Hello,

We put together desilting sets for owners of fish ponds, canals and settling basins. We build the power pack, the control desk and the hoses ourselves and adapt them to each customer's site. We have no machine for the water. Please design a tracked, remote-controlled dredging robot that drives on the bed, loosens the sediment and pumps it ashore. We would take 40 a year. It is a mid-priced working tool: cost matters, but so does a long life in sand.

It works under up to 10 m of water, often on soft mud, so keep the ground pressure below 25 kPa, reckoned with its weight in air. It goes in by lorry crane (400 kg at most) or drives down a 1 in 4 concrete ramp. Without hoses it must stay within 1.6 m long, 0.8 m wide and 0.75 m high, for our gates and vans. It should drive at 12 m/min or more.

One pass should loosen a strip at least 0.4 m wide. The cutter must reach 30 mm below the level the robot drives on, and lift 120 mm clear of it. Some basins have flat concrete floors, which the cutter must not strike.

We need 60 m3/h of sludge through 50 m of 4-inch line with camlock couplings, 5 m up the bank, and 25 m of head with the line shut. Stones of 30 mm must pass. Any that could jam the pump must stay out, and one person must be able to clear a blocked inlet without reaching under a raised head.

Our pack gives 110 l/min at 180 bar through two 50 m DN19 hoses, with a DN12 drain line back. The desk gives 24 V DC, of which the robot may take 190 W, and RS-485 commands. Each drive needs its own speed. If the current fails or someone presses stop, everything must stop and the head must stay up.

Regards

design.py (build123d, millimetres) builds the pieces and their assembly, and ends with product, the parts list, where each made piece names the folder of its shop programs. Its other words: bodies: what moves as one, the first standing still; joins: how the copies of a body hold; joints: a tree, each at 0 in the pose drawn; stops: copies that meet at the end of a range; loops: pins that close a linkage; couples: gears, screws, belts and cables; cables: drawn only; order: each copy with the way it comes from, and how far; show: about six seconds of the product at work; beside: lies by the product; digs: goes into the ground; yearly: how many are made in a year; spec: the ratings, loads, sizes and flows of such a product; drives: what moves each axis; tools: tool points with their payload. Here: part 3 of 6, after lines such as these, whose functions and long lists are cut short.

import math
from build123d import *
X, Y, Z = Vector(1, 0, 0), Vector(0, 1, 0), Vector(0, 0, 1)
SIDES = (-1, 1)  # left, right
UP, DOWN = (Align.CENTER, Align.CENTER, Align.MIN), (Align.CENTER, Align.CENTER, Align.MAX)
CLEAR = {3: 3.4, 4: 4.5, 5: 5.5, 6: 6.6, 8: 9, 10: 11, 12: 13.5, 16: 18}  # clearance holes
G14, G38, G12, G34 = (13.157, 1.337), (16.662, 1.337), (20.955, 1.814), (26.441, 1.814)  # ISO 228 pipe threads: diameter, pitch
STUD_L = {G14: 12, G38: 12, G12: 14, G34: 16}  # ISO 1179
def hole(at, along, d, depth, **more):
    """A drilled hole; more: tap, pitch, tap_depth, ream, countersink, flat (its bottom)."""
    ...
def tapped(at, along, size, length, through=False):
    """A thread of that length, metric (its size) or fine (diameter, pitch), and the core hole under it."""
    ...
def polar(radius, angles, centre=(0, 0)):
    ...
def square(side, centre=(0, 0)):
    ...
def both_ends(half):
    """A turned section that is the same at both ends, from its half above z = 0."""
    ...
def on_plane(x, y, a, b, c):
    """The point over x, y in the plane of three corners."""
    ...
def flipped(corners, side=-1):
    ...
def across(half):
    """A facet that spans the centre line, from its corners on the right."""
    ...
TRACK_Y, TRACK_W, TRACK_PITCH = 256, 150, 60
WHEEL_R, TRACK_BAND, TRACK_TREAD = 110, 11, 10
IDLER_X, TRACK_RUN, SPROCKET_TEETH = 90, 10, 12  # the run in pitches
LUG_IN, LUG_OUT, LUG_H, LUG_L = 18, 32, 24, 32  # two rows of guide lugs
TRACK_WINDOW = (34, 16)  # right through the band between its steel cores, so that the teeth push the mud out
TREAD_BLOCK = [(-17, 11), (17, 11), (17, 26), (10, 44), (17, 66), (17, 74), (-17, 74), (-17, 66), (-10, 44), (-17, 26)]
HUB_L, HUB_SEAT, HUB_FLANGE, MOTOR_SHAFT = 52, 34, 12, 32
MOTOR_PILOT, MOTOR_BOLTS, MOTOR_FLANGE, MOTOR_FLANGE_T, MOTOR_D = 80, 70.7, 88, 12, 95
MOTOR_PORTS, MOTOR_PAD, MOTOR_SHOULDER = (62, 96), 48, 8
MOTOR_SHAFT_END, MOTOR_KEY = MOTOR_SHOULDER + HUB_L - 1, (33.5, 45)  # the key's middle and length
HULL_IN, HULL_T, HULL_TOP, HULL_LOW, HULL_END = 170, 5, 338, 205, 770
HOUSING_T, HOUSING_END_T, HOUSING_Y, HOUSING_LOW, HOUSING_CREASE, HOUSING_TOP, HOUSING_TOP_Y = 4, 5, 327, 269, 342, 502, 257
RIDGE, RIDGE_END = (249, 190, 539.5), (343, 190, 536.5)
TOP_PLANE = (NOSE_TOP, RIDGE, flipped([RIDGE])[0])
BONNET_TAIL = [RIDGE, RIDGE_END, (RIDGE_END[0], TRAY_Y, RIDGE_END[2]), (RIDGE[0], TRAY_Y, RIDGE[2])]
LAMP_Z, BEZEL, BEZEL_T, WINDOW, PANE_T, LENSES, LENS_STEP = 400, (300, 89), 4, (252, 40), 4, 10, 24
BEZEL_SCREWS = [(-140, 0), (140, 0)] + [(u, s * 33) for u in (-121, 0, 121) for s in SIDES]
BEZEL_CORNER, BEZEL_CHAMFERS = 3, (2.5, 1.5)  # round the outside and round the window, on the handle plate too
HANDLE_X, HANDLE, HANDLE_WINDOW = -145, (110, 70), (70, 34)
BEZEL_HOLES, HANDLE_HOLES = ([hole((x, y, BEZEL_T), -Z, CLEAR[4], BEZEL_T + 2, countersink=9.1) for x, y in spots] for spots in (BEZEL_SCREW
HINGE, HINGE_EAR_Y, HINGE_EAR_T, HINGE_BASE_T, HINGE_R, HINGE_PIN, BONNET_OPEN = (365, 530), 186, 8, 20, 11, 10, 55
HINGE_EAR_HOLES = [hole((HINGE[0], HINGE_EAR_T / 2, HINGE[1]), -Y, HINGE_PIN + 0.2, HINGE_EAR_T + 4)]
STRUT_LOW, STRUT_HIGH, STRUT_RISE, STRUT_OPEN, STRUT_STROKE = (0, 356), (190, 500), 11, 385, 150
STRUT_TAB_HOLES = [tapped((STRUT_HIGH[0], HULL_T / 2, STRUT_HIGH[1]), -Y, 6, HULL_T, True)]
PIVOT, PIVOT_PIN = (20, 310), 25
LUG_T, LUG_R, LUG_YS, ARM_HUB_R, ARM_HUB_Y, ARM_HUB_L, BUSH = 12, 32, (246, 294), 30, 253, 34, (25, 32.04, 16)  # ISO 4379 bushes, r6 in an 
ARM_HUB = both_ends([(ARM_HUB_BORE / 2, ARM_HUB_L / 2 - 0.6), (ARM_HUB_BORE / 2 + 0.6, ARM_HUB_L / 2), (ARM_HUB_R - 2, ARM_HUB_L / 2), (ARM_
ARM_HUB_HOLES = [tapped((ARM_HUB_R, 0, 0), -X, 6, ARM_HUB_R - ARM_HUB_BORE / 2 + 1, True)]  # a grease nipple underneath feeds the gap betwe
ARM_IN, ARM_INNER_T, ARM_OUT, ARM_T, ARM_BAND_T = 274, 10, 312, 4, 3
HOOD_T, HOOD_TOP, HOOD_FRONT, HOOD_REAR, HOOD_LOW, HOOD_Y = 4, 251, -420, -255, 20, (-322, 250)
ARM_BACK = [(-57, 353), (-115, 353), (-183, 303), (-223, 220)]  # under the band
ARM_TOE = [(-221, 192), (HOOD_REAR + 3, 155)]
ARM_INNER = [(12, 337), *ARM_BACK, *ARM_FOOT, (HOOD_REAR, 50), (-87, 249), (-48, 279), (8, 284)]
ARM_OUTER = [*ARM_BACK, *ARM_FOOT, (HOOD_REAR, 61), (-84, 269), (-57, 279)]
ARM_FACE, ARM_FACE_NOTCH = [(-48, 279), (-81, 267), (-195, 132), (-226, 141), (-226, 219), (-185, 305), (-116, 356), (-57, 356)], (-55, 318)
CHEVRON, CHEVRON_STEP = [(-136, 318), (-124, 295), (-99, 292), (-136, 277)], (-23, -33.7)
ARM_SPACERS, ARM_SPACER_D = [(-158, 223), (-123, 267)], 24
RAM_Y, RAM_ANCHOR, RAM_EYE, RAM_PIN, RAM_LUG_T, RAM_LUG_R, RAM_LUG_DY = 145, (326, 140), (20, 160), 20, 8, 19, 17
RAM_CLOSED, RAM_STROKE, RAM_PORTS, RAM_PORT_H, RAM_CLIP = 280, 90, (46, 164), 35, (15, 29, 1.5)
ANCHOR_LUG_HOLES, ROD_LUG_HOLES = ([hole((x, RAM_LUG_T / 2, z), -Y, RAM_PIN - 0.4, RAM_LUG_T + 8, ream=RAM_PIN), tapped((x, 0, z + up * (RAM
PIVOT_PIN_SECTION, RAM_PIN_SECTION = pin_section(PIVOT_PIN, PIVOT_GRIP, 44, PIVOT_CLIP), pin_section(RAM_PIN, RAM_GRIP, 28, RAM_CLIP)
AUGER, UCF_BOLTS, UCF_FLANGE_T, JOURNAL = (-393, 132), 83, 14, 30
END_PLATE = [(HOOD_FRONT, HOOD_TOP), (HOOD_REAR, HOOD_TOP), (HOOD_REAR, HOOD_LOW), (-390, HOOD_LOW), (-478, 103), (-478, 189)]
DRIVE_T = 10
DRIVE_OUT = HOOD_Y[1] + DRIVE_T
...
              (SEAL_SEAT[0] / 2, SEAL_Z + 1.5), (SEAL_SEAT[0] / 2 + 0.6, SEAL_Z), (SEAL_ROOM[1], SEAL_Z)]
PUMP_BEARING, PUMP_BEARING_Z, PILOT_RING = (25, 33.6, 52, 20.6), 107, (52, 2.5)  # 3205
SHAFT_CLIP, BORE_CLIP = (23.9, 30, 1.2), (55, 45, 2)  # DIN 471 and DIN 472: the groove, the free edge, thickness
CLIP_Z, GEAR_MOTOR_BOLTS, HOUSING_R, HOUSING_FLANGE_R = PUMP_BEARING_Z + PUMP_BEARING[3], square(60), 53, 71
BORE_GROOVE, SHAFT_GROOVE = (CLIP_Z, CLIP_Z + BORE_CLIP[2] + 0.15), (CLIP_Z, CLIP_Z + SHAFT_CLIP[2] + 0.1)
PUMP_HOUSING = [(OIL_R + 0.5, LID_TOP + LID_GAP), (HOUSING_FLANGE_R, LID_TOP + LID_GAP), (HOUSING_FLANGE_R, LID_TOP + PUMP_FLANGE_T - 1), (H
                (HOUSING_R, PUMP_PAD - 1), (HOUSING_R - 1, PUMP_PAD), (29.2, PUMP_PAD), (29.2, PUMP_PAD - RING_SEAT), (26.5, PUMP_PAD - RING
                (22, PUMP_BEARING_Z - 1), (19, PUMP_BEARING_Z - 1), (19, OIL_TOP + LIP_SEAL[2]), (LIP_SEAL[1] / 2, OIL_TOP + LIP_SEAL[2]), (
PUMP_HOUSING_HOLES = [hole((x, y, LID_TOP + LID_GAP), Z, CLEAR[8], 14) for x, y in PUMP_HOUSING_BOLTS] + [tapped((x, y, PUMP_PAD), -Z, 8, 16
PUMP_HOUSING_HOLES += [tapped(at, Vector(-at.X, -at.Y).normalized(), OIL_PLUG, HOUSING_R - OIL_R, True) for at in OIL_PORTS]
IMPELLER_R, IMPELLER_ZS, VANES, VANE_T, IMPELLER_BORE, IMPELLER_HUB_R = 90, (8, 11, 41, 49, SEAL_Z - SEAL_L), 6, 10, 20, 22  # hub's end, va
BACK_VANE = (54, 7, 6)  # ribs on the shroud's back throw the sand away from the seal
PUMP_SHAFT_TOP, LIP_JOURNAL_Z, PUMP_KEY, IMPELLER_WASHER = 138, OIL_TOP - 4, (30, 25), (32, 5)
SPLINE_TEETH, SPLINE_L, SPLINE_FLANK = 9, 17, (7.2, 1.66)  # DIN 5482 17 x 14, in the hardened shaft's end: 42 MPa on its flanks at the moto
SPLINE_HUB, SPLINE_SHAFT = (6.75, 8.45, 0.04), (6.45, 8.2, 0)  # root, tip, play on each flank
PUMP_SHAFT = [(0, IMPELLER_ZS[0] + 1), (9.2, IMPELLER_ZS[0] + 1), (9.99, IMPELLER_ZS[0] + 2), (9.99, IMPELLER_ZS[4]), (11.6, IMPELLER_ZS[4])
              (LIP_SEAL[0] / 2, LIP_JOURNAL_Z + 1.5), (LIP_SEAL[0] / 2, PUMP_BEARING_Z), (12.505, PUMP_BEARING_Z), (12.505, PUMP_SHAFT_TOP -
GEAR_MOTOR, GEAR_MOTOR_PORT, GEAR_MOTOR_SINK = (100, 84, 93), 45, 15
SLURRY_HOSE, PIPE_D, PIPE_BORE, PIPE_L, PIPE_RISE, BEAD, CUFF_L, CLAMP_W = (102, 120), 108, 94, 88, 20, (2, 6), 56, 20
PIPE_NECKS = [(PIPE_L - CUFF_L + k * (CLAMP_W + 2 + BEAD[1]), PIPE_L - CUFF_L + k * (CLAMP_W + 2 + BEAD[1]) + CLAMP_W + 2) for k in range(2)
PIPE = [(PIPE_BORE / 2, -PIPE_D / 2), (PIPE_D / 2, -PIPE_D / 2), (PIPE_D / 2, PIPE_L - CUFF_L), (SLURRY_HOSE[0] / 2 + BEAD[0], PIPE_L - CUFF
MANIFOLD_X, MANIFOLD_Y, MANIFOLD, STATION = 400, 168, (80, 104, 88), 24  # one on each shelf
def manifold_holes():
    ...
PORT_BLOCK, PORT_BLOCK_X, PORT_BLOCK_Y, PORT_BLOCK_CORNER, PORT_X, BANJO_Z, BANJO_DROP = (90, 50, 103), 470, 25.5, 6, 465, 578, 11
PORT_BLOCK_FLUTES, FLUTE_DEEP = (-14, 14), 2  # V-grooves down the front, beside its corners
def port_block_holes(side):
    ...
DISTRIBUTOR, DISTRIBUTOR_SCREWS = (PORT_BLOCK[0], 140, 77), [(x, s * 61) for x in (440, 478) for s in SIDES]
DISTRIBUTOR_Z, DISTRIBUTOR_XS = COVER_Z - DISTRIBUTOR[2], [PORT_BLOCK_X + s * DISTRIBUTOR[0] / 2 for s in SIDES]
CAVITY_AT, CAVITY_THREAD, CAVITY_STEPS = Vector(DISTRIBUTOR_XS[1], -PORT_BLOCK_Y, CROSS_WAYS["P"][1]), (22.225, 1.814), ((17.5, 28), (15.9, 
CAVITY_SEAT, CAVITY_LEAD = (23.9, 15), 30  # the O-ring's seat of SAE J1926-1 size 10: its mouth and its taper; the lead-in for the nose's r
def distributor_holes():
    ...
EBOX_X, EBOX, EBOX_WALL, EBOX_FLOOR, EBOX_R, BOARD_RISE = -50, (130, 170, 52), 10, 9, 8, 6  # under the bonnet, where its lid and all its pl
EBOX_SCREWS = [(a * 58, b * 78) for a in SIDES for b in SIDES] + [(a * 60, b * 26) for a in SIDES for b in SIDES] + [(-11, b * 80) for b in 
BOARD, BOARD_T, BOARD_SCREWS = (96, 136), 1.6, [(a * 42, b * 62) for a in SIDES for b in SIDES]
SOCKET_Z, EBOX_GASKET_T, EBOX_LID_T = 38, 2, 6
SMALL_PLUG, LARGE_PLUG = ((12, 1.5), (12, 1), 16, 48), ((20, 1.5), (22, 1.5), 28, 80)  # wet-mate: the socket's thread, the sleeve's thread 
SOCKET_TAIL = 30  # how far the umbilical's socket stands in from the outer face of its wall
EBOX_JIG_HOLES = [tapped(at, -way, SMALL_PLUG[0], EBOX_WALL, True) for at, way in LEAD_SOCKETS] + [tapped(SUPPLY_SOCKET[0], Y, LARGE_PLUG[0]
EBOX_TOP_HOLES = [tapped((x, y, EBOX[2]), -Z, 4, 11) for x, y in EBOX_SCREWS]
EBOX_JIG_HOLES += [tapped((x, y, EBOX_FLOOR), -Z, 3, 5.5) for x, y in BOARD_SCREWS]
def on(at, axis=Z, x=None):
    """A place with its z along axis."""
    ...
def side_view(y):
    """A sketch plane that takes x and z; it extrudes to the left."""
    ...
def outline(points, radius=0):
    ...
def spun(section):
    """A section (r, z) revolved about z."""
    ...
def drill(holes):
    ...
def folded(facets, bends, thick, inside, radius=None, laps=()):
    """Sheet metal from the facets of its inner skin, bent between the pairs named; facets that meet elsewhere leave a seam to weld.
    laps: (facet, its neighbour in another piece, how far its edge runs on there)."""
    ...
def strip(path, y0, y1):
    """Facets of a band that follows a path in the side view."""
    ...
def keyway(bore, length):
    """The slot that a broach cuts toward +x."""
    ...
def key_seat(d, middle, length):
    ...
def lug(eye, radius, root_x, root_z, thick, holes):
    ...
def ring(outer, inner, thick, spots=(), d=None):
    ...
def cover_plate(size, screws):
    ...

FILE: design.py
def roof_z(x):
    """The underside of the bonnet's ridges."""
    return on_plane(x, 0, *TOP_PLANE)[2] if x < RIDGE[0] else on_plane(x, 0, *BONNET_TAIL[:3])[2]


def make_hinge_ear():
    x, z = HINGE
    with BuildPart() as ear:
        with BuildSketch(Plane.XZ):
            add(outline([(x - 75, roof_z(x - 75)), (RIDGE_END[0] + 1, roof_z(RIDGE_END[0] + 1)), (RIDGE_END[0] + 1, z + HINGE_R - 1), (x, z + HINGE_R), (x, z - HINGE_R), (x - 50, z - HINGE_R + 3), (x - 75, z)]))
            with Locations(HINGE):
                Circle(HINGE_R)
        extrude(amount=HINGE_EAR_T / 2, both=True)
        drill(HINGE_EAR_HOLES)
    return ear.part


def make_strut_tab():
    x, z = STRUT_HIGH
    with BuildPart() as tab:
        with BuildSketch(Plane.XZ):
            add(outline([(x - 35, roof_z(x - 35)), (x + 35, roof_z(x + 35)), (x + 12, z - 12), (x - 12, z - 12)]))
        extrude(amount=HULL_T / 2, both=True)
        drill(STRUT_TAB_HOLES)
    return tab.part


def frame_blank(size, window):
    with BuildPart() as plate:
        with BuildSketch():
            RectangleRounded(*size, BEZEL_CORNER)
            RectangleRounded(*window, BEZEL_CORNER, mode=Mode.SUBTRACT)
        extrude(amount=BEZEL_T)
    return plate.part


def frame_plate(size, window, holes):
    with BuildPart() as plate:
        add(frame_blank(size, window))
        chamfer(plate.faces().sort_by(Axis.Z)[-1].outer_wire().edges(), BEZEL_CHAMFERS[0])
        chamfer(plate.faces().sort_by(Axis.Z)[-1].inner_wires()[0].edges(), BEZEL_CHAMFERS[1])
        drill(holes)
    return plate.part


def make_lamp_bezel():
    return frame_plate(BEZEL, WINDOW, BEZEL_HOLES)


def make_handle_plate():
    return frame_plate(HANDLE, HANDLE_WINDOW, HANDLE_HOLES)


def make_lamp_pane():
    with BuildPart() as pane:
        with BuildSketch():
            RectangleRounded(BEZEL[0], BEZEL[1] - 4, 4)
            with Locations(BEZEL_SCREWS):
                Circle(CLEAR[4] / 2, mode=Mode.SUBTRACT)
        extrude(amount=PANE_T)
    return pane.part


# ======== Arms
def arm_plate(points, thick, saddle):
    with BuildPart() as plate:
        with BuildSketch(Plane.XZ) as sketch:
            add(outline(points))
            fillet([v for v in sketch.vertices() if any(math.dist((v.X, v.Y), c) < 0.01 for c in ARM_BACK[1:3])], ARM_BAND_T + 1)
            if saddle:
                with Locations(PIVOT):
                    Circle(ARM_HUB_R + 0.02, mode=Mode.SUBTRACT)
                with Locations(ARM_SPACERS):
                    Circle(ARM_SPACER_D / 2 + 0.1, mode=Mode.SUBTRACT)
        extrude(amount=thick / 2, both=True)
    return plate.part


def make_arm_inner_plate():
    return arm_plate(ARM_INNER, ARM_INNER_T, True)


def make_arm_outer_plate():
    return arm_plate(ARM_OUTER, ARM_T, False)


def make_arm_face():
    with BuildPart() as face:
        with BuildSketch(Plane.XZ):
            with BuildLine():
                Polyline(*ARM_FACE)
                ThreePointArc(ARM_FACE[-1], ARM_FACE_NOTCH, ARM_FACE[0])
            make_face()
            with Locations([(k * CHEVRON_STEP[0], k * CHEVRON_STEP[1]) for k in range(4)]):
                add(outline(CHEVRON), mode=Mode.SUBTRACT)
        extrude(amount=ARM_T / 2, both=True)
    return face.part


def make_arm_band():
    with BuildPart() as band:
        add(folded(strip(ARM_BACK, (ARM_IN - ARM_OUT) / 2, (ARM_OUT - ARM_IN) / 2), [(1, 0), (1, 2)], ARM_BAND_T, (-100, 0, 250), ARM_BAND_T + 1))
    return band.part


def make_arm_toe():
    with BuildPart() as toe:
        Box(math.dist(*ARM_TOE) - 4, ARM_OUT - ARM_IN, ARM_BAND_T, align=UP)
    return toe.part


def make_arm_spacer():
    with BuildPart() as spacer:
        Cylinder(ARM_SPACER_D / 2, ARM_OUT - ARM_T - ARM_IN, align=UP)
    return spacer.part


def make_arm_hub():
    with BuildPart() as hub:
        add(spun(ARM_HUB))
        drill(ARM_HUB_HOLES)
    return hub.part


def make_pivot_pin():
    return spun(PIVOT_PIN_SECTION)


def make_cylinder_pin():
    return spun(RAM_PIN_SECTION)


# ======== Head
def make_hood():
    x, z = HOOD_REAR - HOOD_T, HOOD_TOP - HOOD_T
    half, low, high = HOOD_MOUTH
    with BuildPart() as hood:
        add(folded(strip([(HOOD_FRONT, z), (x, z), (x, HOOD_LOW)], *HOOD_Y), [(0, 1)], HOOD_T, (AUGER[0], 0, AUGER[1])))
        with BuildSketch(Plane.YZ.offset(x)):
            with Locations((0, (low + high) / 2)):
                RectangleRounded(2 * half, high - low, 12)
        extrude(amount=HOOD_T, mode=Mode.SUBTRACT)
    return hood.part


def make_arm_pad():  # the right arm stands outside the hood and is carried by this
    with BuildPart() as pad:
        with BuildSketch(Plane.YZ.offset(HOOD_REAR - DRIVE_T)):
            add(outline([(DRIVE_OUT, HOOD_EAR[1] - 10), (HOOD_EAR[0], HOOD_EAR[1]), (HOOD_EAR[0], HOOD_EAR[2]), (DRIVE_OUT, HOOD_EAR[2] + 10)]))
        extrude(amount=DRIVE_T)
    return pad.part


def make_arm_doubler():  # inside the hood, it spreads the left arm's load to the end plate and the suction box
    (low, high), inner = DOUBLER_ZS, -HOOD_MOUTH[0] - 4
    with BuildPart() as doubler:
        with BuildSketch(Plane.YZ.offset(HOOD_REAR - HOOD_T - DRIVE_T)):
            add(outline([(HOOD_Y[0], low), (inner, low), (inner, high), (HOOD_Y[0], high)], 2))
        extrude(amount=DRIVE_T)
    return doubler.part


def make_end_plate():
    with BuildPart() as plate:
        with BuildSketch(Plane.XZ):
            add(outline(END_PLATE, 3))
            with Locations(square(UCF_BOLTS, AUGER)):
                Circle(CLEAR[10] / 2, mode=Mode.SUBTRACT)
        extrude(amount=HOOD_T)
    return plate.part


DRIVE_PLATE_HOLES = [hole((x, 0, z), -Y, CLEAR[6], DRIVE_T + 3) for x, z in TENSIONER_STUDS]
DRIVE_PLATE_HOLES += [tapped((x, 0, z), -Y, 10, DRIVE_T, True) for x, z in square(MOTOR_BOLTS, MOTOR_AT) + square(UCF_BOLTS, AUGER)]


def make_drive_plate():
    with BuildPart() as plate:
        with BuildSketch(Plane.XZ):
            add(outline(DRIVE_PLATE))
            with Locations(AUGER):
                Circle(JOURNAL / 2 + 8, mode=Mode.SUBTRACT)
            with Locations(MOTOR_AT):
                Circle(MOTOR_PILOT / 2 + 0.15, mode=Mode.SUBTRACT)
            with Locations([(x + sum(BLOCK_TAB) / 2, z) for x, z in BLOCK_SPOTS]):
                Rectangle(BLOCK_TAB[1] - BLOCK_TAB[0] + 0.6, BLOCK_T + 0.6, mode=Mode.SUBTRACT)
        extrude(amount=DRIVE_T)
        drill(DRIVE_PLATE_HOLES)
    return plate.part


def make_gusset():
    with BuildPart() as gusset:
        with BuildSketch():
            add(outline(GUSSET))
        extrude(amount=GUSSET_T / 2, both=True)
    return gusset.part


def make_case_block():
    a, b = BLOCK_TAB
    with BuildPart() as block:
        with BuildSketch():
            add(outline([(0, 0), (a, 0), (a, 0.5 - DRIVE_T), (b, 0.5 - DRIVE_T), (BLOCK_L, BLOCK_H), (0, BLOCK_H)]))
        extrude(amount=BLOCK_T / 2, both=True)
        drill(BLOCK_HOLES)
    return block.part


def make_case_post():
    with BuildPart() as post:
        Cylinder(CASE_POST_D / 2, CASE_Y - DRIVE_OUT, align=UP)
        drill(CASE_POST_HOLES)
    return post.part


def tensioner_shoe(carrier_y):  # its face is toward +x, and it reaches from its carrier to the rubbing plate
    with BuildPart() as shoe:
        with BuildSketch():
            Rectangle(*SHOE, align=(Align.MAX, Align.CENTER))
            with Locations((-SHOE_R, 0)):
                Circle(SHOE_R, mode=Mode.INTERSECT)
        extrude(amount=DRIVE_OUT + RUB_T - carrier_y)
        with Locations(SHOE_SCREWS):
            Cylinder(1.7, 16, align=DOWN, mode=Mode.SUBTRACT)
    return shoe.part


def make_front_shoe():
    return tensioner_shoe(STRAP_Y + STRAP_T)


def make_rear_shoe():
    return tensioner_shoe(STRAP_Y)


def make_tensioner_strap():  # it carries the rear shoe
    rear, half, (x, z) = SHOE_XS[1] + SHOE[0], SHOE[1] / 2, CASE_POST
    with BuildPart() as strap:
        with BuildSketch(Plane.XZ):
            add(outline([(STRAP_FRONT, SHOE_Z + half), (rear, SHOE_Z + half), (rear, SHOE_Z - half), (x + STRAP_FLOAT[1] + CASE_POST_D, z - CASE_POST_D), (STRAP_FRONT, z - CASE_POST_D)], 3))
            with Locations((x + sum(STRAP_FLOAT) / 2, z)):
                SlotCenterToCenter(STRAP_FLOAT[1] - STRAP_FLOAT[0], CASE_POST_D + 0.6, mode=Mode.SUBTRACT)
            with Locations([(SHOE_XS[1] - a, SHOE_Z + b) for a, b in SHOE_SCREWS]):
                Circle(CLEAR[4] / 2, mode=Mode.SUBTRACT)
        extrude(amount=-STRAP_T)
        drill(STRAP_HOLES)
    return strap.part


def make_tensioner_slide():  # it carries the front shoe
    front, rear = SHOE_XS[0] - SHOE[0], SLIDE_SCREWS[0][0] + 10
    with BuildPart() as slide:
        with BuildSketch(Plane.XZ):
            with Locations(((front + rear) / 2, SHOE_Z)):
                RectangleRounded(rear - front, SHOE[1], 3)
            with Locations([(x - SLIDE_TRAVEL / 2, z) for x, z in SLIDE_SCREWS]):
                SlotCenterToCenter(SLIDE_TRAVEL + 2, CLEAR[6], mode=Mode.SUBTRACT)
            with Locations([(SHOE_XS[0] + a, SHOE_Z + b) for a, b in SHOE_SCREWS]):
                Circle(CLEAR[4] / 2, mode=Mode.SUBTRACT)
        extrude(amount=-SLIDE_T)
    return slide.part


def make_rubbing_plate():
    with BuildPart() as plate:
        with BuildSketch(Plane.XZ):
            add(outline(RUB_PLATE, 5))
            with Locations(TENSIONER_STUDS):
                Circle(3, mode=Mode.SUBTRACT)
        extrude(amount=-RUB_T)
    return plate.part


CASE_BOLTS = [on((x - CASE_T, DRIVE_OUT + BLOCK_SCREW, z), -X) for x, z in BLOCK_SPOTS] + [on((CASE_POST[0], CASE_Y + CASE_T, CASE_POST[1]), Y)]


def make_chain_cover():
    walls = strip(CASE + CASE[:1], DRIVE_OUT, CASE_Y)
    with BuildPart() as cover:
        add(folded([[(x, CASE_Y, z) for x, z in CASE], *walls], [(0, k + 1) for k in range(len(walls))], CASE_T, (AUGER[0], CHAIN_Y, 240)))
        with Locations(CASE_BOLTS):
            Cylinder(CLEAR[8] / 2, 3 * CASE_T, mode=Mode.SUBTRACT)
    return cover.part


BOX_INSIDE = (-150, 0, 120)


def make_box_roof():
    with BuildPart() as roof:
        add(folded([BOX_SLOPE, BOX_ROOF], [(0, 1)], BOX_T, BOX_INSIDE))
        drill(BOX_ROOF_HOLES)
    return roof.part

def make_box_floor():
    slope = (BOX_FLOOR[1] - BOX_FLOOR[0]) / (THROAT_X - HOOD_REAR)
    with BuildPart() as floor:
        add(folded([across(BOX_LOW)], [], BOX_T, BOX_INSIDE, laps=[(0, [(THROAT_X, -1, 0), (THROAT_X, 1, 0), (THROAT_X, 0, 1)], -BOX_T * slope)]))
    return floor.part


def make_cleanout_cover():
    return cover_plate(CLEANOUT, CLEANOUT_SCREWS)


def make_grid():
    low = on_plane(GRID_X + GRID_T, 0, *BOX_BOTTOM_PLANE)[2]
    size = (2 * BOX_KNEE[1], BOX_KNEE[2] - low)
    steps = [(whole - GRID_BAR) / cells for whole, cells in zip(size, GRID_CELLS)]
    with BuildPart() as grid:
        with BuildSketch(Plane((GRID_X, 0, low + size[1] / 2), Y, X)):
            RectangleRounded(*size, 2)
            with GridLocations(*steps, *GRID_CELLS):
                RectangleRounded(steps[0] - GRID_BAR, steps[1] - GRID_BAR, 5, mode=Mode.SUBTRACT)
        extrude(amount=GRID_T)
    return grid.part


def box_side(side):
    facets = [[BOX_MOUTH, BOX_KNEE, BOX_LOW[1], BOX_LOW[0]], [BOX_KNEE, BOX_ROOF[1], BOX_LOW[2], BOX_LOW[1]]]
    with BuildPart() as part:
        add(folded([flipped(f, side) for f in facets], [(0, 1)], BOX_T, BOX_INSIDE))
        with BuildSketch(CLEANOUT_FACES[side > 0]):
            RectangleRounded(*CLEANOUT_WINDOW, 15)
            with Locations(CLEANOUT_SCREWS):
                Circle(CLEAR[6] / 2)
        extrude(amount=-side * BOX_T, mode=Mode.SUBTRACT)
    return part.part


def make_box_side_left():
    return box_side(-1)


def make_box_side_right():
    return box_side(1)


def make_throat_plate():
    low, high = BOX_FLOOR[1] + 4, SEAT_Z - SEAT_T
    with BuildPart() as plate:
        with BuildSketch(Plane.YZ.offset(THROAT_X)):
            with Locations((0, (BOX_FLOOR[1] - 8 + BOX_KNEE[2] + BOX_T) / 2)):
                RectangleRounded(2 * THROAT_Y, BOX_KNEE[2] + BOX_T - BOX_FLOOR[1] + 8, 2)
            with Locations((0, (low + high) / 2)):
                RectangleRounded(2 * SUMP_Y, high - low, 5, mode=Mode.SUBTRACT)
        extrude(amount=THROAT_T)
    return plate.part


def make_sump():
    x, low, high = THROAT_X + THROAT_T, BOX_FLOOR[1] + 2, SEAT_Z - SEAT_T
    floor, end = strip([(x, low), (SUMP_X[0], low), (SUMP_X[1], high)], -SUMP_Y, SUMP_Y)
    wall = [(x, SUMP_Y, low), (SUMP_X[0], SUMP_Y, low), (SUMP_X[1], SUMP_Y, high), (x, SUMP_Y, high)]
    with BuildPart() as sump:
        add(folded([floor, end, wall, flipped(wall)], [(0, 1), (0, 2), (0, 3)], BOX_T, (50, 0, 100)))
    return sump.part


def make_pump_seat():
    with BuildPart() as seat:
        with BuildSketch(Plane.XY.offset(SEAT_Z - SEAT_T)):
            half = [(THROAT_X + THROAT_T, SEAT_Y), (SEAT_END - 25, SEAT_Y), (SEAT_END, SUMP_Y + 10)]
            add(outline(half + [(x, -y) for x, y in half[::-1]]))
            with Locations((PUMP_X, 0)):
                Circle(INLET_D / 2, mode=Mode.SUBTRACT)
                with Locations(PUMP_FEET):
                    Circle(CLEAR[8] / 2, mode=Mode.SUBTRACT)
        extrude(amount=SEAT_T)
    return seat.part


def make_rod_lug():
    return lug(RAM_EYE, RAM_LUG_R, THROAT_X + THROAT_T, (115, 182), RAM_LUG_T, ROD_LUG_HOLES)


# ======== Auger
def make_auger_tube():
    with BuildPart() as tube:
        with BuildSketch(Plane.XY.offset(TUBE_Y[0])):
            Circle(TUBE_D / 2)
            Circle(TUBE_D / 2 - TUBE_WALL, mode=Mode.SUBTRACT)
        extrude(amount=TUBE_Y[1] - TUBE_Y[0])
        drill(TUBE_HOLES)
    return tube.part


def flight_skin(way, r0=TUBE_D / 2 + 0.1, r1=FLIGHT_D / 2):
    """One face of a flight in a plane through the axis: the steeper the helix, the thicker the sheet looks there."""
    return [(r, way * FLIGHT_T / 2 * math.hypot(1, FLIGHT_PITCH / (2 * math.pi * r))) for r in (r0 + (r1 - r0) * k / 5 for k in range(6))]


def helical(upper, lower, degrees, left_hand):
    with BuildPart() as body:
        with BuildLine() as path:
            Helix(FLIGHT_PITCH, FLIGHT_PITCH * degrees / 360, TUBE_D / 2, lefthand=left_hand)
        with BuildSketch(Plane.XZ):
            with BuildLine():
                a, b = Spline(*upper), Spline(*lower)
                Line(a @ 0, b @ 0)
                Line(a @ 1, b @ 1)
            make_face()
        sweep(path=path.line, is_frenet=True)
    return body.part


def make_flight_left():
    return helical(flight_skin(1), flight_skin(-1), FLIGHTS[-1][1], False)


def make_flight_right():
    return helical(flight_skin(1), flight_skin(-1), FLIGHTS[1][1], True)


def make_cutting_bar():  # z points out from the auger's axis; the flights' ends butt against its leading face
    thick, over, relief = CUTTING_BAR
    face, low, high = -0.1, TUBE_D / 2 + 0.1, FLIGHT_D / 2 - 0.1
    with BuildPart() as bar:
        with BuildSketch(Plane.YZ):
            add(outline([(face, low), (face, high), (face - thick, high - relief), (face - thick, low)]))
        extrude(amount=(FLIGHTS[1][0] - FLIGHTS[-1][0]) / 2 + over, both=True)
    return bar.part


def make_tail_stub():
    return spun(TAIL_STUB)


def make_drive_bush():
    with BuildPart() as bush:
        add(spun(DRIVE_BUSH))
        drill(DRIVE_BUSH_HOLES)
    return bush.part


def make_drive_shaft():
    with BuildPart() as shaft:
        add(spun(DRIVE_SHAFT))
        with PolarLocations(0, 2, DRIVE_KEY_TURN):
            add(key_seat(JOURNAL, *DRIVE_KEY), mode=Mode.SUBTRACT)
        drill(DRIVE_SHAFT_HOLES)
    return shaft.part


# ======== Pump
def volute(tube_r, outlet_d, outlet_end):
    """The casing's round body and its outlet, or with smaller sizes the room inside."""
    with BuildPart() as body:
        with BuildSketch(Plane((VOLUTE_OFF, 0, 0), -X, Y)):
            with BuildLine():
                rim = ThreePointArc((VOLUTE_R, -tube_r), (VOLUTE_R + tube_r, 0), (VOLUTE_R, tube_r))
                Polyline(rim @ 1, (0, tube_r), (0, -tube_r), rim @ 0)
            make_face()
        revolve(axis=Axis((VOLUTE_OFF, 0, 0), Z))
        with Locations(on((0, OUTLET_Y, 0), X, -Y)):
            Cylinder(outlet_d / 2, outlet_end, align=UP)
    return body.part


def casing_blank(stock=0):
    """The outside as cast, with that much stock on its two faces; the outlet's flange has its own."""
    lean, (thick, wide, high) = math.tan(math.radians(2)), OUTLET_FLANGE
    with BuildPart() as blank:
        add(volute(CHAMBER_R + CASING_WALL, high - 2, OUTLET_END - thick / 2))
        add(spun([(0, CASING_LOW - stock), (CASING_BOSS[0] - stock * lean, CASING_LOW - stock), (CASING_BOSS[0] - (CASING_LOW + 5) * lean, -5), (0, -5)]))
        add(spun([(0, CASING_TOP + stock), (CASING_BOSS[1] - stock * lean, CASING_TOP + stock), (CASING_BOSS[1] + CASING_TOP * lean, 0), (CASING_BOSS[1], -12), (0, -12)]))
        with BuildSketch():
            back, near, far = OUTLET_END - thick - 2, OUTLET_Y - wide / 2 - 1, OUTLET_Y + wide / 2 + 1
            add(outline([(OUTLET_END + OUTLET_STOCK, near), (OUTLET_END + OUTLET_STOCK, far), (back, far), (back, OUTLET_Y), (back - 20, OUTLET_Y), (back - 12, near)], 4))  # a web joins it to the body
        extrude(amount=high / 2, both=True, taper=1.5)
        with BuildSketch():
            for (x, y), angle in zip(EARS, EAR_ANGLES):
                SlotCenterPoint(Vector(x, y) - Vector(EAR_R, 0).rotate(Axis.Z, angle), (x, y), 2 * EAR_R)
        extrude(amount=EAR_T / 2, both=True, taper=3)
    return blank.part


def make_pump_casing():
    with BuildPart() as casing:
        add(casing_blank())
        split(bisect_by=Plane.YZ.offset(OUTLET_END), keep=Keep.BOTTOM)
        add(volute(CHAMBER_R, OUTLET_D, OUTLET_END + 1), mode=Mode.SUBTRACT)
        Cylinder(CASING_MOUTH / 2, CASING_TOP, align=UP, mode=Mode.SUBTRACT)
        Cylinder(WEAR_D / 2, -CASING_LOW, align=DOWN, mode=Mode.SUBTRACT)
        drill(CASING_TOP_HOLES + CASING_LOW_HOLES + CASING_OUTLET_HOLES + EAR_HOLES)
    return casing.part


def make_wear_plate():
    with BuildPart() as plate:
        add(spun(WEAR_PLATE))
        drill(WEAR_HOLES)
    return plate.part


def outlet_plate(size, thick):
    with BuildPart() as plate:
        with BuildSketch():
            RectangleRounded(*size, 10)
            Circle(OUTLET_D / 2, mode=Mode.SUBTRACT)
            with Locations(FLANGE_BOLTS):
                Circle(CLEAR[10] / 2, mode=Mode.SUBTRACT)
        extrude(amount=thick)
    return plate.part


def make_flange_gasket():
    return outlet_plate(OUTLET_FLANGE[:0:-1], GASKET_T)


def make_discharge_flange():
    return outlet_plate(FLANGE, FLANGE_T)


def make_discharge_pipe():
    with BuildPart() as pipe:
        add(spun(PIPE))
        for low, high in PIPE_NECKS:
            with Locations((0, 0, low)):
                add(sleeve(SLURRY_HOSE[0], PIPE_D + 2, high - low), mode=Mode.SUBTRACT)
        split(bisect_by=Plane.XY.rotated((0, -PIPE_RISE, 0)))
    return pipe.part


def make_pump_gasket():
    return ring(2 * CASING_BOSS[1], CASING_MOUTH, LID_GASKET_T, PUMP_LID_BOLTS, CLEAR[8])


def make_housing_gasket():
    return ring(2 * HOUSING_FLANGE_R, 2 * OIL_R, LID_GASKET_T, PUMP_HOUSING_BOLTS, CLEAR[8])


LID_BOLT_HOLES = [hole((x, y, LID_TOP), -Z, CLEAR[8], LID_T + 4) for x, y in PUMP_LID_BOLTS]


def make_pump_cover():
    with BuildPart() as cover:
        add(spun(PUMP_COVER))
        drill(LID_HOLES + LID_BOLT_HOLES)
    return cover.part


def make_bearing_housing():
    with BuildPart() as housing:
        add(spun(PUMP_HOUSING))
        with Locations((0, 0, CLIP_Z)):
            Cylinder(BORE_CLIP[0] / 2, BORE_GROOVE[1] - CLIP_Z, align=UP, mode=Mode.SUBTRACT)
        drill(PUMP_HOUSING_HOLES)
    return housing.part


PUMP_SHAFT_HOLES = [tapped((0, 0, PUMP_SHAFT[0][1]), Z, 8, 16), hole((0, 0, PUMP_SHAFT_TOP), -Z, 14, SPLINE_L + 10, countersink=18)]


def spline_outline(root, tip, play):
    half = lambda r: SPLINE_FLANK[1] + play - (r - SPLINE_FLANK[0]) * math.tan(math.radians(30))
    tooth = [Vector(r, s * half(r)) for r, s in ((root, -1), (tip, -1), (tip, 1), (root, 1))]
    return [tuple(corner.rotate(Axis.Z, k * 360 / SPLINE_TEETH))[:2] for k in range(SPLINE_TEETH) for corner in tooth]


def make_pump_shaft():
    with BuildPart() as shaft:
        add(spun(PUMP_SHAFT))
        with Locations((0, 0, CLIP_Z)):
            add(sleeve(SHAFT_CLIP[0], SHAFT_CLIP[1], SHAFT_GROOVE[1] - CLIP_Z), mode=Mode.SUBTRACT)
        add(key_seat(IMPELLER_BORE, *PUMP_KEY), mode=Mode.SUBTRACT)
        drill(PUMP_SHAFT_HOLES)
        with BuildSketch(Plane.XY.offset(PUMP_SHAFT_TOP)):
            add(outline(spline_outline(*SPLINE_HUB)))
        extrude(amount=-SPLINE_L - 2, mode=Mode.SUBTRACT)
    return shaft.part


def impeller_blank(stock=0):
    """Shroud, hub and vanes as cast, with that much stock on the rim and on the hub's ends."""
    nose, edge, front, back, boss = IMPELLER_ZS
    with BuildPart() as blank:
        add(spun([(0, nose - stock), (IMPELLER_HUB_R - 0.05 * stock, nose - stock), (IMPELLER_HUB_R + 2, front - 4), (IMPELLER_HUB_R + 6, front), (IMPELLER_R + 0.85 * stock, front), (IMPELLER_R + stock, back),
                  (IMPELLER_HUB_R + 2.3, back), (IMPELLER_HUB_R + 0.8, boss), *[(IMPELLER_HUB_R + 0.6, boss + stock)] * bool(stock), (0, boss + stock)]))
        with BuildPart(mode=Mode.PRIVATE) as vane:
            for z, half, end in ((front, VANE_T / 2 + 1, 2), (edge, VANE_T / 2 - 0.5, 4)):
                with BuildSketch(Plane.XY.offset(z)):
                    with BuildLine():  # swept back against the turning
                        tip = polar(IMPELLER_R - end, (22,))[0]
                        a = ThreePointArc((12, half), (52, 8 + half), (tip[0] - 0.6 * half, tip[1] + 0.8 * half))
                        b = ThreePointArc((12, -half), (52 + 0.3 * half, 8 - half), (tip[0] + 0.1 * half, tip[1] - 1.2 * half))
                        Line(a @ 0, b @ 0)
                        Line(a @ 1, b @ 1)
                    make_face()
            loft(ruled=True)
        with PolarLocations(0, VANES):
            add(vane.part)
        roots = [e for e in blank.edges().filter_by_position(Axis.Z, front - 0.01, front + 0.01) if 30 < e.length and math.hypot((e @ 0.5).X, (e @ 0.5).Y) < IMPELLER_R - 10]
        fillet(roots, 3)
        with BuildSketch(Plane.XY.offset(back)):
            with PolarLocations(IMPELLER_R - 3 - BACK_VANE[0] / 2, VANES):
                SlotOverall(*BACK_VANE[:2])
        extrude(amount=BACK_VANE[2], taper=8)
        fillet([e for w in blank.faces().filter_by_position(Axis.Z, back - 0.01, back + 0.01)[0].inner_wires() if w.bounding_box().center().length > IMPELLER_R / 2 + back / 4 for e in w.edges()], 2)
    return blank.part


def make_impeller_washer():
    return ring(IMPELLER_WASHER[0], CLEAR[8], IMPELLER_WASHER[1])


def make_impeller():
    with BuildPart() as impeller:
        add(impeller_blank())
        Cylinder(IMPELLER_BORE / 2, IMPELLER_ZS[4], align=UP, mode=Mode.SUBTRACT)
        add(keyway(IMPELLER_BORE, IMPELLER_ZS[4]), mode=Mode.SUBTRACT)
    return impeller.part


# ======== Hydraulic blocks and control box
def make_manifold():  # two ISO 4401-03 faces on common pressure and tank galleries
    with BuildPart() as block:
        Box(*MANIFOLD, align=UP)
        drill(manifold_holes())
    return block.part


def make_distributor():
    with BuildPart() as block:
        with Locations((PORT_BLOCK_X, 0, DISTRIBUTOR_Z)):
            Box(*DISTRIBUTOR, align=UP)
        drill(distributor_holes())
        for d, deep, angle in ((CAVITY_SEAT[0], 0, CAVITY_SEAT[1]), (*CAVITY_STEPS[0], CAVITY_LEAD)):
            with Locations(on(CAVITY_AT - X * deep, -X)):
                Cone(d / 2, d / 2 - 4 * math.tan(math.radians(angle)), 4, align=UP, mode=Mode.SUBTRACT)
    return block.part


def port_block(side):
    with BuildPart() as block:
        Box(*PORT_BLOCK, align=UP)
        chamfer(block.edges().filter_by(Axis.Z), PORT_BLOCK_CORNER)
        with BuildSketch():
            with Locations([(-PORT_BLOCK[0] / 2, y) for y in PORT_BLOCK_FLUTES]):
                RegularPolygon(FLUTE_DEEP, 4)
        extrude(amount=PORT_BLOCK[2], mode=Mode.SUBTRACT)
        drill(port_block_holes(side))
    return block.part


def make_pressure_block():
    return port_block(-1)


def make_return_block():
    return port_block(1)


def ebox_room():
    with BuildSketch() as room:
        RectangleRounded(EBOX[0] - 2 * EBOX_WALL, EBOX[1] - 2 * EBOX_WALL, EBOX_R + 1)
    return room.sketch


def make_control_box():
    with BuildPart() as box:
        Box(*EBOX, align=UP)
        with BuildSketch(Plane.XY.offset(EBOX_FLOOR)):
            add(ebox_room())
        extrude(amount=EBOX[2], mode=Mode.SUBTRACT)
        drill(EBOX_TOP_HOLES + EBOX_JIG_HOLES)
    return box.part


def ebox_cover(thick, open_middle):
    with BuildPart() as cover:
        with BuildSketch():
            RectangleRounded(*EBOX[:2], 2)
            if open_middle:
                add(ebox_room(), mode=Mode.SUBTRACT)
            with Locations(EBOX_SCREWS):
                Circle(CLEAR[4] / 2, mode=Mode.SUBTRACT)
        extrude(amount=thick)
    return cover.part


def make_control_lid():
    return ebox_cover(EBOX_LID_T, False)


def make_control_gasket():
    return ebox_cover(EBOX_GASKET_T, True)


def make_driver_board():
    with BuildPart() as board:
        with BuildSketch():
            Rectangle(*BOARD)
            with Locations(BOARD_SCREWS):
                Circle(1.6, mode=Mode.SUBTRACT)
        extrude(amount=BOARD_T)
    return board.part


# ======== Standard fasteners
FLATS = {3: 5.5, 4: 7, 5: 8, 6: 10, 8: 13, 10: 16, 12: 18, 16: 24, 22: 27}
NUT_H = {4: 3.2, 5: 4.7, 6: 5.2, 8: 6.8, 10: 8.4, 12: 10.8, 16: 14.8}


def hexagon(flats, z0, z1):
    r, c = flats / math.sqrt(3), 0.07 * flats
    with BuildPart() as body:
        with BuildSketch(Plane.XY.offset(z0)):
            RegularPolygon(r, 6)
        extrude(amount=z1 - z0)
        add(spun([(0, z0), (0.48 * flats, z0), (0.6 * flats, z0 + c), (0.6 * flats, z1 - c), (0.48 * flats, z1), (0, z1)]).rotate(Axis.Z, 12), mode=Mode.INTERSECT)
    return body.part


def shank(d, length, top=0):
    return [(0, -length), (d / 2 - 0.1 * min(d, 6), -length), (d / 2, 0.1 * min(d, 6) - length), (d / 2, top)]


def socketed(body, flats, top, deep):
    with BuildPart() as screw:
        add(body)
        with BuildSketch(Plane.XY.offset(top)):
            RegularPolygon(flats / 2, 6, major_radius=False)
        extrude(amount=-deep, mode=Mode.SUBTRACT)
    return screw.part


def hex_bolt(d, length):  # ISO 4017
    with BuildPart() as bolt:
        add(hexagon(FLATS[d], 0, {8: 5.3, 10: 6.4, 16: 10}[d]))
        add(spun(shank(d, length) + [(0, 0)]))
    return bolt.part


def cap_screw(d, length):  # ISO 4762
    r, key = {3: (2.75, 2.5), 4: (3.5, 3), 5: (4.25, 4), 6: (5, 5), 8: (6.5, 6), 10: (8, 8)}[d]
    return socketed(spun(shank(d, length) + [(r, 0), (r, 0.9 * d), (r - 0.09 * d, d), (0, d)]), key, d, 0.55 * d)


def button_screw(d, length):  # ISO 7380
    r, h, key = {5: (4.75, 2.75, 3), 6: (5.25, 3.3, 4), 8: (7, 4.4, 5)}[d]
    with BuildPart() as screw:
        with BuildSketch(Plane.XZ):
            with BuildLine():
                Polyline((0.4 * r, h), (0, h), *shank(d, length), (r, 0), (r, 0.15 * h))
                RadiusArc((r, 0.15 * h), (0.4 * r, h), -1.1 * r)
            make_face()
        revolve(axis=Axis.Z)
    return socketed(screw.part, key, h, 0.55 * h)


def tapping_screw(d, length):  # pan head, for plastics
    return socketed(spun([(0, -length), (0.1 * d, -length), (d / 2, 0.8 * d - length), (d / 2, 0), (0.95 * d, 0), (0.95 * d, 0.48 * d), (0.62 * d, 0.83 * d), (0, 0.83 * d)]), 0.7 * d, 0.83 * d, 0.45 * d)


def clinch_stud(d, length):  # its head lies flush in the sheet
    return spun([(0, 0), (d / 2, 0), (d / 2, length - 0.1 * d), (0.4 * d, length), (0, length)])


def sunk_screw(d, length):  # ISO 10642
    return socketed(spun(shank(d, length, -0.62 * d) + [(1.12 * d, 0), (0, 0)]), 0.625 * d, 0, 0.44 * d)


def set_screw(d, length):  # ISO 4026
    return socketed(spun(shank(d, length) + [(0, 0)]), d / 2, 0, 0.6 * d)


def nut(d, high=None, collar=0):  # ISO 4032; thin ISO 4035; with a nylon collar ISO 10511
    with BuildPart() as body:
        add(hexagon(FLATS[d], 0, high or NUT_H[d]))
        if collar:
            with Locations((0, 0, NUT_H[d])):
                Cone(0.75 * d, 0.64 * d, collar, align=UP)
        Cylinder(d / 2, 60, mode=Mode.SUBTRACT)
    return body.part


def dome_nut():  # DIN 1587 M10
    with BuildPart() as body:
        add(hexagon(16, 0, 8))
        with Locations((0, 0, 8)):
            Cylinder(7.6, 4.4, align=UP)
        with Locations((0, 0, 12.4)):
            Sphere(7.6, 0, 90, align=UP)
        Cylinder(5, 12, align=UP, mode=Mode.SUBTRACT)
    return body.part


def sleeve(bore, outside, length):
    return spun([(bore / 2, 0), (outside / 2, 0), (outside / 2, length), (bore / 2, length)])


def bearing_rings(bore, ring_d, outside, width):
    return sleeve(bore, ring_d, width), spun([(ring_d / 2 + 0.3, 0), (outside / 2 - 0.3, 0), (outside / 2, 0.3), (outside / 2, width - 0.3), (outside / 2 - 0.3, width), (ring_d / 2 + 0.3, width)])


def e_clip(groove, outside, thick):  # DIN 6799, open toward -x
    with BuildPart() as clip:
        with BuildSketch():
            Circle(outside / 2)
            Circle(groove / 2, mode=Mode.SUBTRACT)
            add(outline([(0, 0.47 * groove), (-0.3 * groove, 0.47 * groove), (-outside, 0.9 * groove), (-outside, -0.9 * groove), (-0.3 * groove, -0.47 * groove), (0, -0.47 * groove)]), mode=Mode.SUBTRACT)
        extrude(amount=thick)
    return clip.part


def circlip(groove, edge, thick):  # DIN 471 and DIN 472, without their lugs
    with BuildPart() as clip:
        add(sleeve(*sorted((groove, edge)), thick))
        Box(groove + edge, 0.1 * groove, thick, align=(Align.MIN, Align.CENTER, Align.MIN), mode=Mode.SUBTRACT)
    return clip.part


def o_ring(bore, cord):
    with BuildPart() as body:
        Torus((bore + cord) / 2, cord / 2)
    return body.part


def make_grease_nipple():  # DIN 71412 A M6
    with BuildPart() as nipple:
        add(hexagon(7, 0, 3))
        add(spun(shank(6, 5.5) + [(2.2, 0), (2.2, 6), (3.25, 7.5), (3.25, 8.5), (1.5, 10.5), (0, 10.5)]))
    return nipple.part


def standoff(d, length, flats, stud):
    with BuildPart() as body:
        add(hexagon(flats, 0, length))
        add(spun(shank(d, stud) + [(0, 0)]))
        with Locations((0, 0, length)):
            Cylinder(d / 2, min(2 * d, length - 1), align=DOWN, mode=Mode.SUBTRACT)
    return body.part


def make_eye_bolt():  # DIN 580 M12
    with BuildPart() as eye:
        add(spun(shank(12, 20.5) + [(15, 0), (15, 3), (10, 10), (0, 10)]))
        with Locations(Location((0, 0, 26), (90, 0, 0))):
            Torus(21, 6)
    return eye.part


def make_hinge_pin():  # ISO 7379 shoulder screw 10 x 10, M8
    return socketed(spun(shank(8, 23, -10) + [(4.98, -10), (4.98, 0), (8, 0), (8, 6.3), (7.3, 7), (0, 7)]), 5, 7, 4)


def make_umbilical_socket():  # it goes through its wall from inside, so its potted lead and plug pass no hole
    _, (nose, _), across, _ = LARGE_PLUG
    with BuildPart() as socket:
        add(hexagon(across - 1, -HOUSING_END_T - 6, -HOUSING_END_T))
        add(spun([(0, -SOCKET_TAIL), (7, -SOCKET_TAIL), (nose / 2, 10 - SOCKET_TAIL), (nose / 2, 18), (0, 18)]))
    return socket.part


def wet_socket(size, stud_length):  # a bulkhead socket
    (d, _), (nose, _), across, _ = size
    with BuildPart() as socket:
        add(hexagon(across - 1, 0, 6))
        add(spun(shank(d, stud_length) + [(nose / 2 - 0.5, 0), (nose / 2 - 0.5, 6), (nose / 2, 6), (nose / 2, 18), (0, 18)]))
    return socket.part


def wet_plug(size, cable):  # moulded on its cable, with a locking sleeve
    _, (nose, _), across, long = size
    return spun([(0, 18), (nose / 2, 18), (nose / 2, 8), (across / 2, 8), (across / 2, 0.6 * long), (0.4 * across, 0.6 * long), (cable / 2 + 1, long), (0, long)])


# ======== Bought units
def track_places(phase):
    """One place a pitch round the track's inner face: x along it, z outward."""
    places, wrap = [], SPROCKET_TEETH / 2
    for k in range(2 * TRACK_RUN + SPROCKET_TEETH):
        half, s = divmod(k + phase, TRACK_RUN + wrap)
        turn = max(s - TRACK_RUN, 0) * 360 / SPROCKET_TEETH
        places.append(Rot(0, 180 * half, 0) * Pos((min(s, TRACK_RUN) - TRACK_RUN / 2) * TRACK_PITCH, 0, 0) * Rot(0, turn, 0) * Pos(0, 0, WHEEL_R))
    return places


def make_rubber_track():
    with BuildPart() as block:
        with BuildSketch(Plane.XY.offset(TRACK_BAND - 2)):
            add(outline(TREAD_BLOCK))
        with BuildSketch(Plane.XY.offset(TRACK_BAND + TRACK_TREAD)):
            add(outline([(x - math.copysign(5, x), min(max(y, 16), 68 if y < 74 else 70)) for x, y in TREAD_BLOCK]))
        loft(ruled=True)
    with BuildPart() as guide:
        for z, long, low, high in ((2, LUG_L, LUG_IN, LUG_OUT), (-LUG_H, 0.55 * LUG_L, LUG_IN + 1, LUG_OUT - 5)):
            with BuildSketch(Plane.XY.offset(z)):
                with Locations((0, (low + high) / 2)):
                    Rectangle(long, high - low)
        loft(ruled=True)
    half_turn = Rot(0, 0, 180)
    with BuildPart() as track:
        with BuildSketch(Plane.XZ):
            SlotCenterToCenter(TRACK_RUN * TRACK_PITCH, 2 * (WHEEL_R + TRACK_BAND))
            SlotCenterToCenter(TRACK_RUN * TRACK_PITCH, 2 * WHEEL_R, mode=Mode.SUBTRACT)
        extrude(amount=TRACK_W / 2, both=True)
        with BuildSketch(side_view(-TRACK_W / 2), side_view(TRACK_W / 2)):  # the mould's seam round both edges
            SlotCenterToCenter(TRACK_RUN * TRACK_PITCH, 2 * WHEEL_R + TRACK_BAND - 2)
            SlotCenterToCenter(TRACK_RUN * TRACK_PITCH, 2 * WHEEL_R + TRACK_BAND - 4, mode=Mode.SUBTRACT)
        extrude(amount=0.5, both=True, mode=Mode.SUBTRACT)
        with Locations(track_places(0.5)):
            Box(*TRACK_WINDOW, 2 * TRACK_BAND + 2, mode=Mode.SUBTRACT)
        with Locations(track_places(0.25) + [p * half_turn for p in track_places(0.75)]):
            add(block.part)
        with Locations(track_places(0) + [p * half_turn for p in track_places(0)]):
            add(guide.part)
    return track.part

def orbital_motor(length, bolt_holes):
    """The shaft points along +z from the flange's face; the ports face +x."""
    r = MOTOR_D / 2
    seams = [p for z in (length - 34, length - 26, length - 10) for p in ((r, 0.6 - z), (r - 0.6, -z), (r, -z - 0.6))]
    with BuildPart() as motor:
        with BuildSketch():
            RectangleRounded(MOTOR_FLANGE, MOTOR_FLANGE, 8)
            with GridLocations(MOTOR_BOLTS, MOTOR_BOLTS, 2, 2):
                Circle(bolt_holes / 2, mode=Mode.SUBTRACT)
        extrude(amount=-MOTOR_FLANGE_T)
        add(spun([(0, 5), (MOTOR_PILOT / 2 - 1, 5), (MOTOR_PILOT / 2, 4), (MOTOR_PILOT / 2, 0), (37, 0), (37, -62), (r, -72), *seams, (r, 1.5 - length), (r - 1.5, -length), (0, -length)]))
        with Locations((MOTOR_PAD / 2, 0, -sum(MOTOR_PORTS) / 2)):
            Box(MOTOR_PAD, 32, 62)
        with Locations((0, 0, -length)):
            with PolarLocations(36, 7, 180):
                Cylinder(9.5, 1.5, align=DOWN)
            Cylinder(11, 3, align=DOWN)
        with BuildSketch(Plane.XY.offset(-length)):
            with PolarLocations(36, 7, 180):
                RegularPolygon(7, 6, major_radius=False)
        extrude(amount=-7)
        chamfer(motor.edges().group_by(Axis.Z)[0], 0.8)
        with Locations((0, 0, -length - 7)):
            with PolarLocations(36, 7, 180):
                Cylinder(4.5, 0.6, align=UP, mode=Mode.SUBTRACT)  # the bolts' heads are dished
        with BuildSketch(Plane.XY.offset(-length - 3)):
            RegularPolygon(4, 6)
        extrude(amount=5, mode=Mode.SUBTRACT)
        add(spun([(0, 5), (20.1, 5), (20.1, -50), (24.1, -50), (24.1, -60), (0, -60)]), mode=Mode.SUBTRACT)
        for z in MOTOR_PORTS:
            with Locations(on((MOTOR_PAD, 0, -z), X)):
                Cylinder(G12[0] / 2, STUD_L[G12] + 1, align=DOWN, mode=Mode.SUBTRACT)
    return motor.part


def make_orbital_shaft():
    r, end = MOTOR_SHAFT / 2 - 0.01, MOTOR_SHAFT_END
    with BuildPart() as shaft:
        add(spun([(0, -59.9), (24, -59.9), (24, -50.1), (20, -50.1), (20, MOTOR_SHOULDER), (r, MOTOR_SHOULDER), (r, end - 1), (r - 1, end), (4, end), (4, end - 20), (0, end - 20)]))
        add(key_seat(MOTOR_SHAFT, *MOTOR_KEY))
    return shaft.part


UCF_NIPPLE = on((0, 44, 23.5), Y)


def make_grease_cap():
    return spun([(2.1, 0), (4.5, 0), (4.5, 5), (3, 6.5), (0, 6.5), (0, 4.5), (2.1, 4.5)])


def make_bearing_unit_housing():  # UCF206
    with BuildPart() as housing:
        with BuildSketch():
            RectangleRounded(108, 108, 12.5)
        extrude(amount=UCF_FLANGE_T)
        fillet(housing.edges().group_by(Axis.Z)[-1], 1.5)
        with Locations((0, 0, UCF_FLANGE_T)):
            Cone(39.5, 36.8, 17, align=UP)
        with Locations(UCF_NIPPLE):
            Cylinder(3.5, 6, align=DOWN)
            Cylinder(2.2, 4, align=UP)
        Cylinder(19.9, 70, mode=Mode.SUBTRACT)
        Cylinder(45, 9.8, mode=Mode.SUBTRACT)
        with Locations((0, 0, 31)):
            Cylinder(30, 7, mode=Mode.SUBTRACT)
        with GridLocations(UCF_BOLTS, UCF_BOLTS, 2, 2):
            Cylinder(6, 50, mode=Mode.SUBTRACT)
    return housing.part


UCF_GRUBS = [on((x, y, 35.2), Vector(x, y, 0), Z) for x, y in polar(JOURNAL / 2 - 0.02 + 5, (-100, 20))]


def make_bearing_unit_ring():
    with BuildPart() as ring:
        add(spun([(15, 2.1), (19.85, 2.1), (19.85, 39.6), (19.25, 40.2), (15, 40.2)]))
        with Locations(UCF_GRUBS):
            Cylinder(3, 7, align=DOWN, mode=Mode.SUBTRACT)
    return ring.part


def cylinder_eye(x, way):
    with BuildPart() as eye:
        with Locations(on((x, 0, 0), Y)):
            Cylinder(20, 25)
        with Locations((x + way * 12, 0, 0)):
            Box(24, 25, 32)
        with Locations(on((x, 0, 0), Y)):
            Cylinder(RAM_PIN / 2 + 0.1, 25, mode=Mode.SUBTRACT)
    return eye.part


def make_cylinder_barrel():  # 40/25 x 90, along +x from its rear pin
    with BuildPart() as barrel:
        add(spun([(0, 24), (23, 24), (25, 26), (25, 237), (23, 239), (12.55, 239), (12.55, 74 + RAM_STROKE), (20, 74 + RAM_STROKE), (20, 42), (0, 42)]).moved(on((0, 0, 0), X)))
        for x in RAM_PORTS:
            with Locations((x, 0, RAM_PORT_H)):
                Cylinder(10.6, 14, align=DOWN)
                Cylinder(G14[0] / 2, STUD_L[G14] + 1, align=DOWN, mode=Mode.SUBTRACT)
        add(cylinder_eye(0, 1))
    return barrel.part


def make_cylinder_rod():
    with BuildPart() as rod:
        add(spun([(0, 42), (19.95, 42), (19.95, 74), (12.5, 74), (12.5, RAM_CLOSED - 22), (0, RAM_CLOSED - 22)]).moved(on((0, 0, 0), X)))
        add(cylinder_eye(RAM_CLOSED, -1))
    return rod.part


def chain_sprocket(k, bore):
    """16B-1."""
    n, p, half, hub, (low, high) = CHAIN_TEETH[k], CHAIN_RADII[k], CHAIN_TOOTH_T / 2, CHAIN_HUB_D / 2, CHAIN_HUB_ZS
    seat = 0.505 * CHAIN_ROLLER + 0.15
    flank = [(-0.5 * seat, 0.866 * seat), (9, 0.866 * seat + 0.577 * (9 + 0.5 * seat))]
    with BuildPart() as sprocket:
        add(spun([(bore / 2, low), (hub, low), (hub, -half), (p - 6, -half), (p + 5, 2.5 - half), (p + 5, half - 2.5), (p - 6, half), (hub, half), (hub, high), (bore / 2, high)]))
        with BuildSketch():
            with PolarLocations(p, n):
                Circle(seat)
                add(outline(both_ends(flank)))
        extrude(amount=half, both=True, mode=Mode.SUBTRACT)
        with PolarLocations(0, k + 1):  # one keyway on the motor, two on the auger
            add(keyway(bore, high - low), mode=Mode.SUBTRACT)
        with Locations(on((0, 0, CHAIN_SET_Z), Y)):
            Cylinder(3, CHAIN_HUB_D, align=UP, mode=Mode.SUBTRACT)
    return sprocket.part


def make_roller_chain():
    pins = chain_pins()
    with BuildPart() as chain:
        for k, (inner, outer, depth) in enumerate(CHAIN_PLATES):
            for low in (inner, -outer):
                with BuildSketch(Plane.XY.offset(low)):
                    with Locations([Location((p + q) / 2, (0, 0, math.degrees(math.atan2(q.Y - p.Y, q.X - p.X)))) for p, q in zip(pins[k::2], (pins + pins[:1])[k + 1::2])]):
                        SlotCenterToCenter(CHAIN_PITCH, depth)
                extrude(amount=outer - inner)
        with Locations(pins):
            add(spun(both_ends([(CHAIN_ROLLER / 2, CHAIN_PLATES[0][0] + 0.1), (CHAIN_PIN[0] / 2, CHAIN_PLATES[0][0] + 0.1), (CHAIN_PIN[0] / 2, CHAIN_PIN[1]), (0, CHAIN_PIN[1])])))
    return chain.part


def make_gear_motor():  # group 2 with a 52 pilot and a splined shaft; the shaft points along -z
    w, long, h = GEAR_MOTOR
    with BuildPart() as motor:
        with BuildSketch():
            RectangleRounded(w, long, 12)
            with Locations(GEAR_MOTOR_BOLTS):
                Circle(CLEAR[8] / 2, mode=Mode.SUBTRACT)
        extrude(amount=h)
        Cylinder(PUMP_BEARING[2] / 2 - 0.03, PUMP_PAD - PUMP_SHAFT_TOP, align=DOWN)
        add(spun([(0, 30), (13.1, 30), (13.1, 20), (10.1, 20), (10.1, -3), (21, -3), (21, PUMP_SHAFT_TOP - PUMP_PAD), (0, PUMP_SHAFT_TOP - PUMP_PAD)]), mode=Mode.SUBTRACT)
        with Locations([(x, y, h) for x, y in GEAR_MOTOR_BOLTS]):
            Cylinder(7.5, GEAR_MOTOR_SINK, align=DOWN, mode=Mode.SUBTRACT)
        for at, way, size in GEAR_MOTOR_PORTS:
            with Locations(on(at, way)):
                Cylinder(size[0] / 2, STUD_L[size] + 1, align=DOWN, mode=Mode.SUBTRACT)
    return motor.part


GEAR_MOTOR_PORTS = [(Vector(0, s * GEAR_MOTOR[1] / 2, GEAR_MOTOR_PORT), s * Y, G12) for s in SIDES] + [(Vector(GEAR_MOTOR[0] / 2, 0, GEAR_MOTOR_PORT + 20), X, G14)]
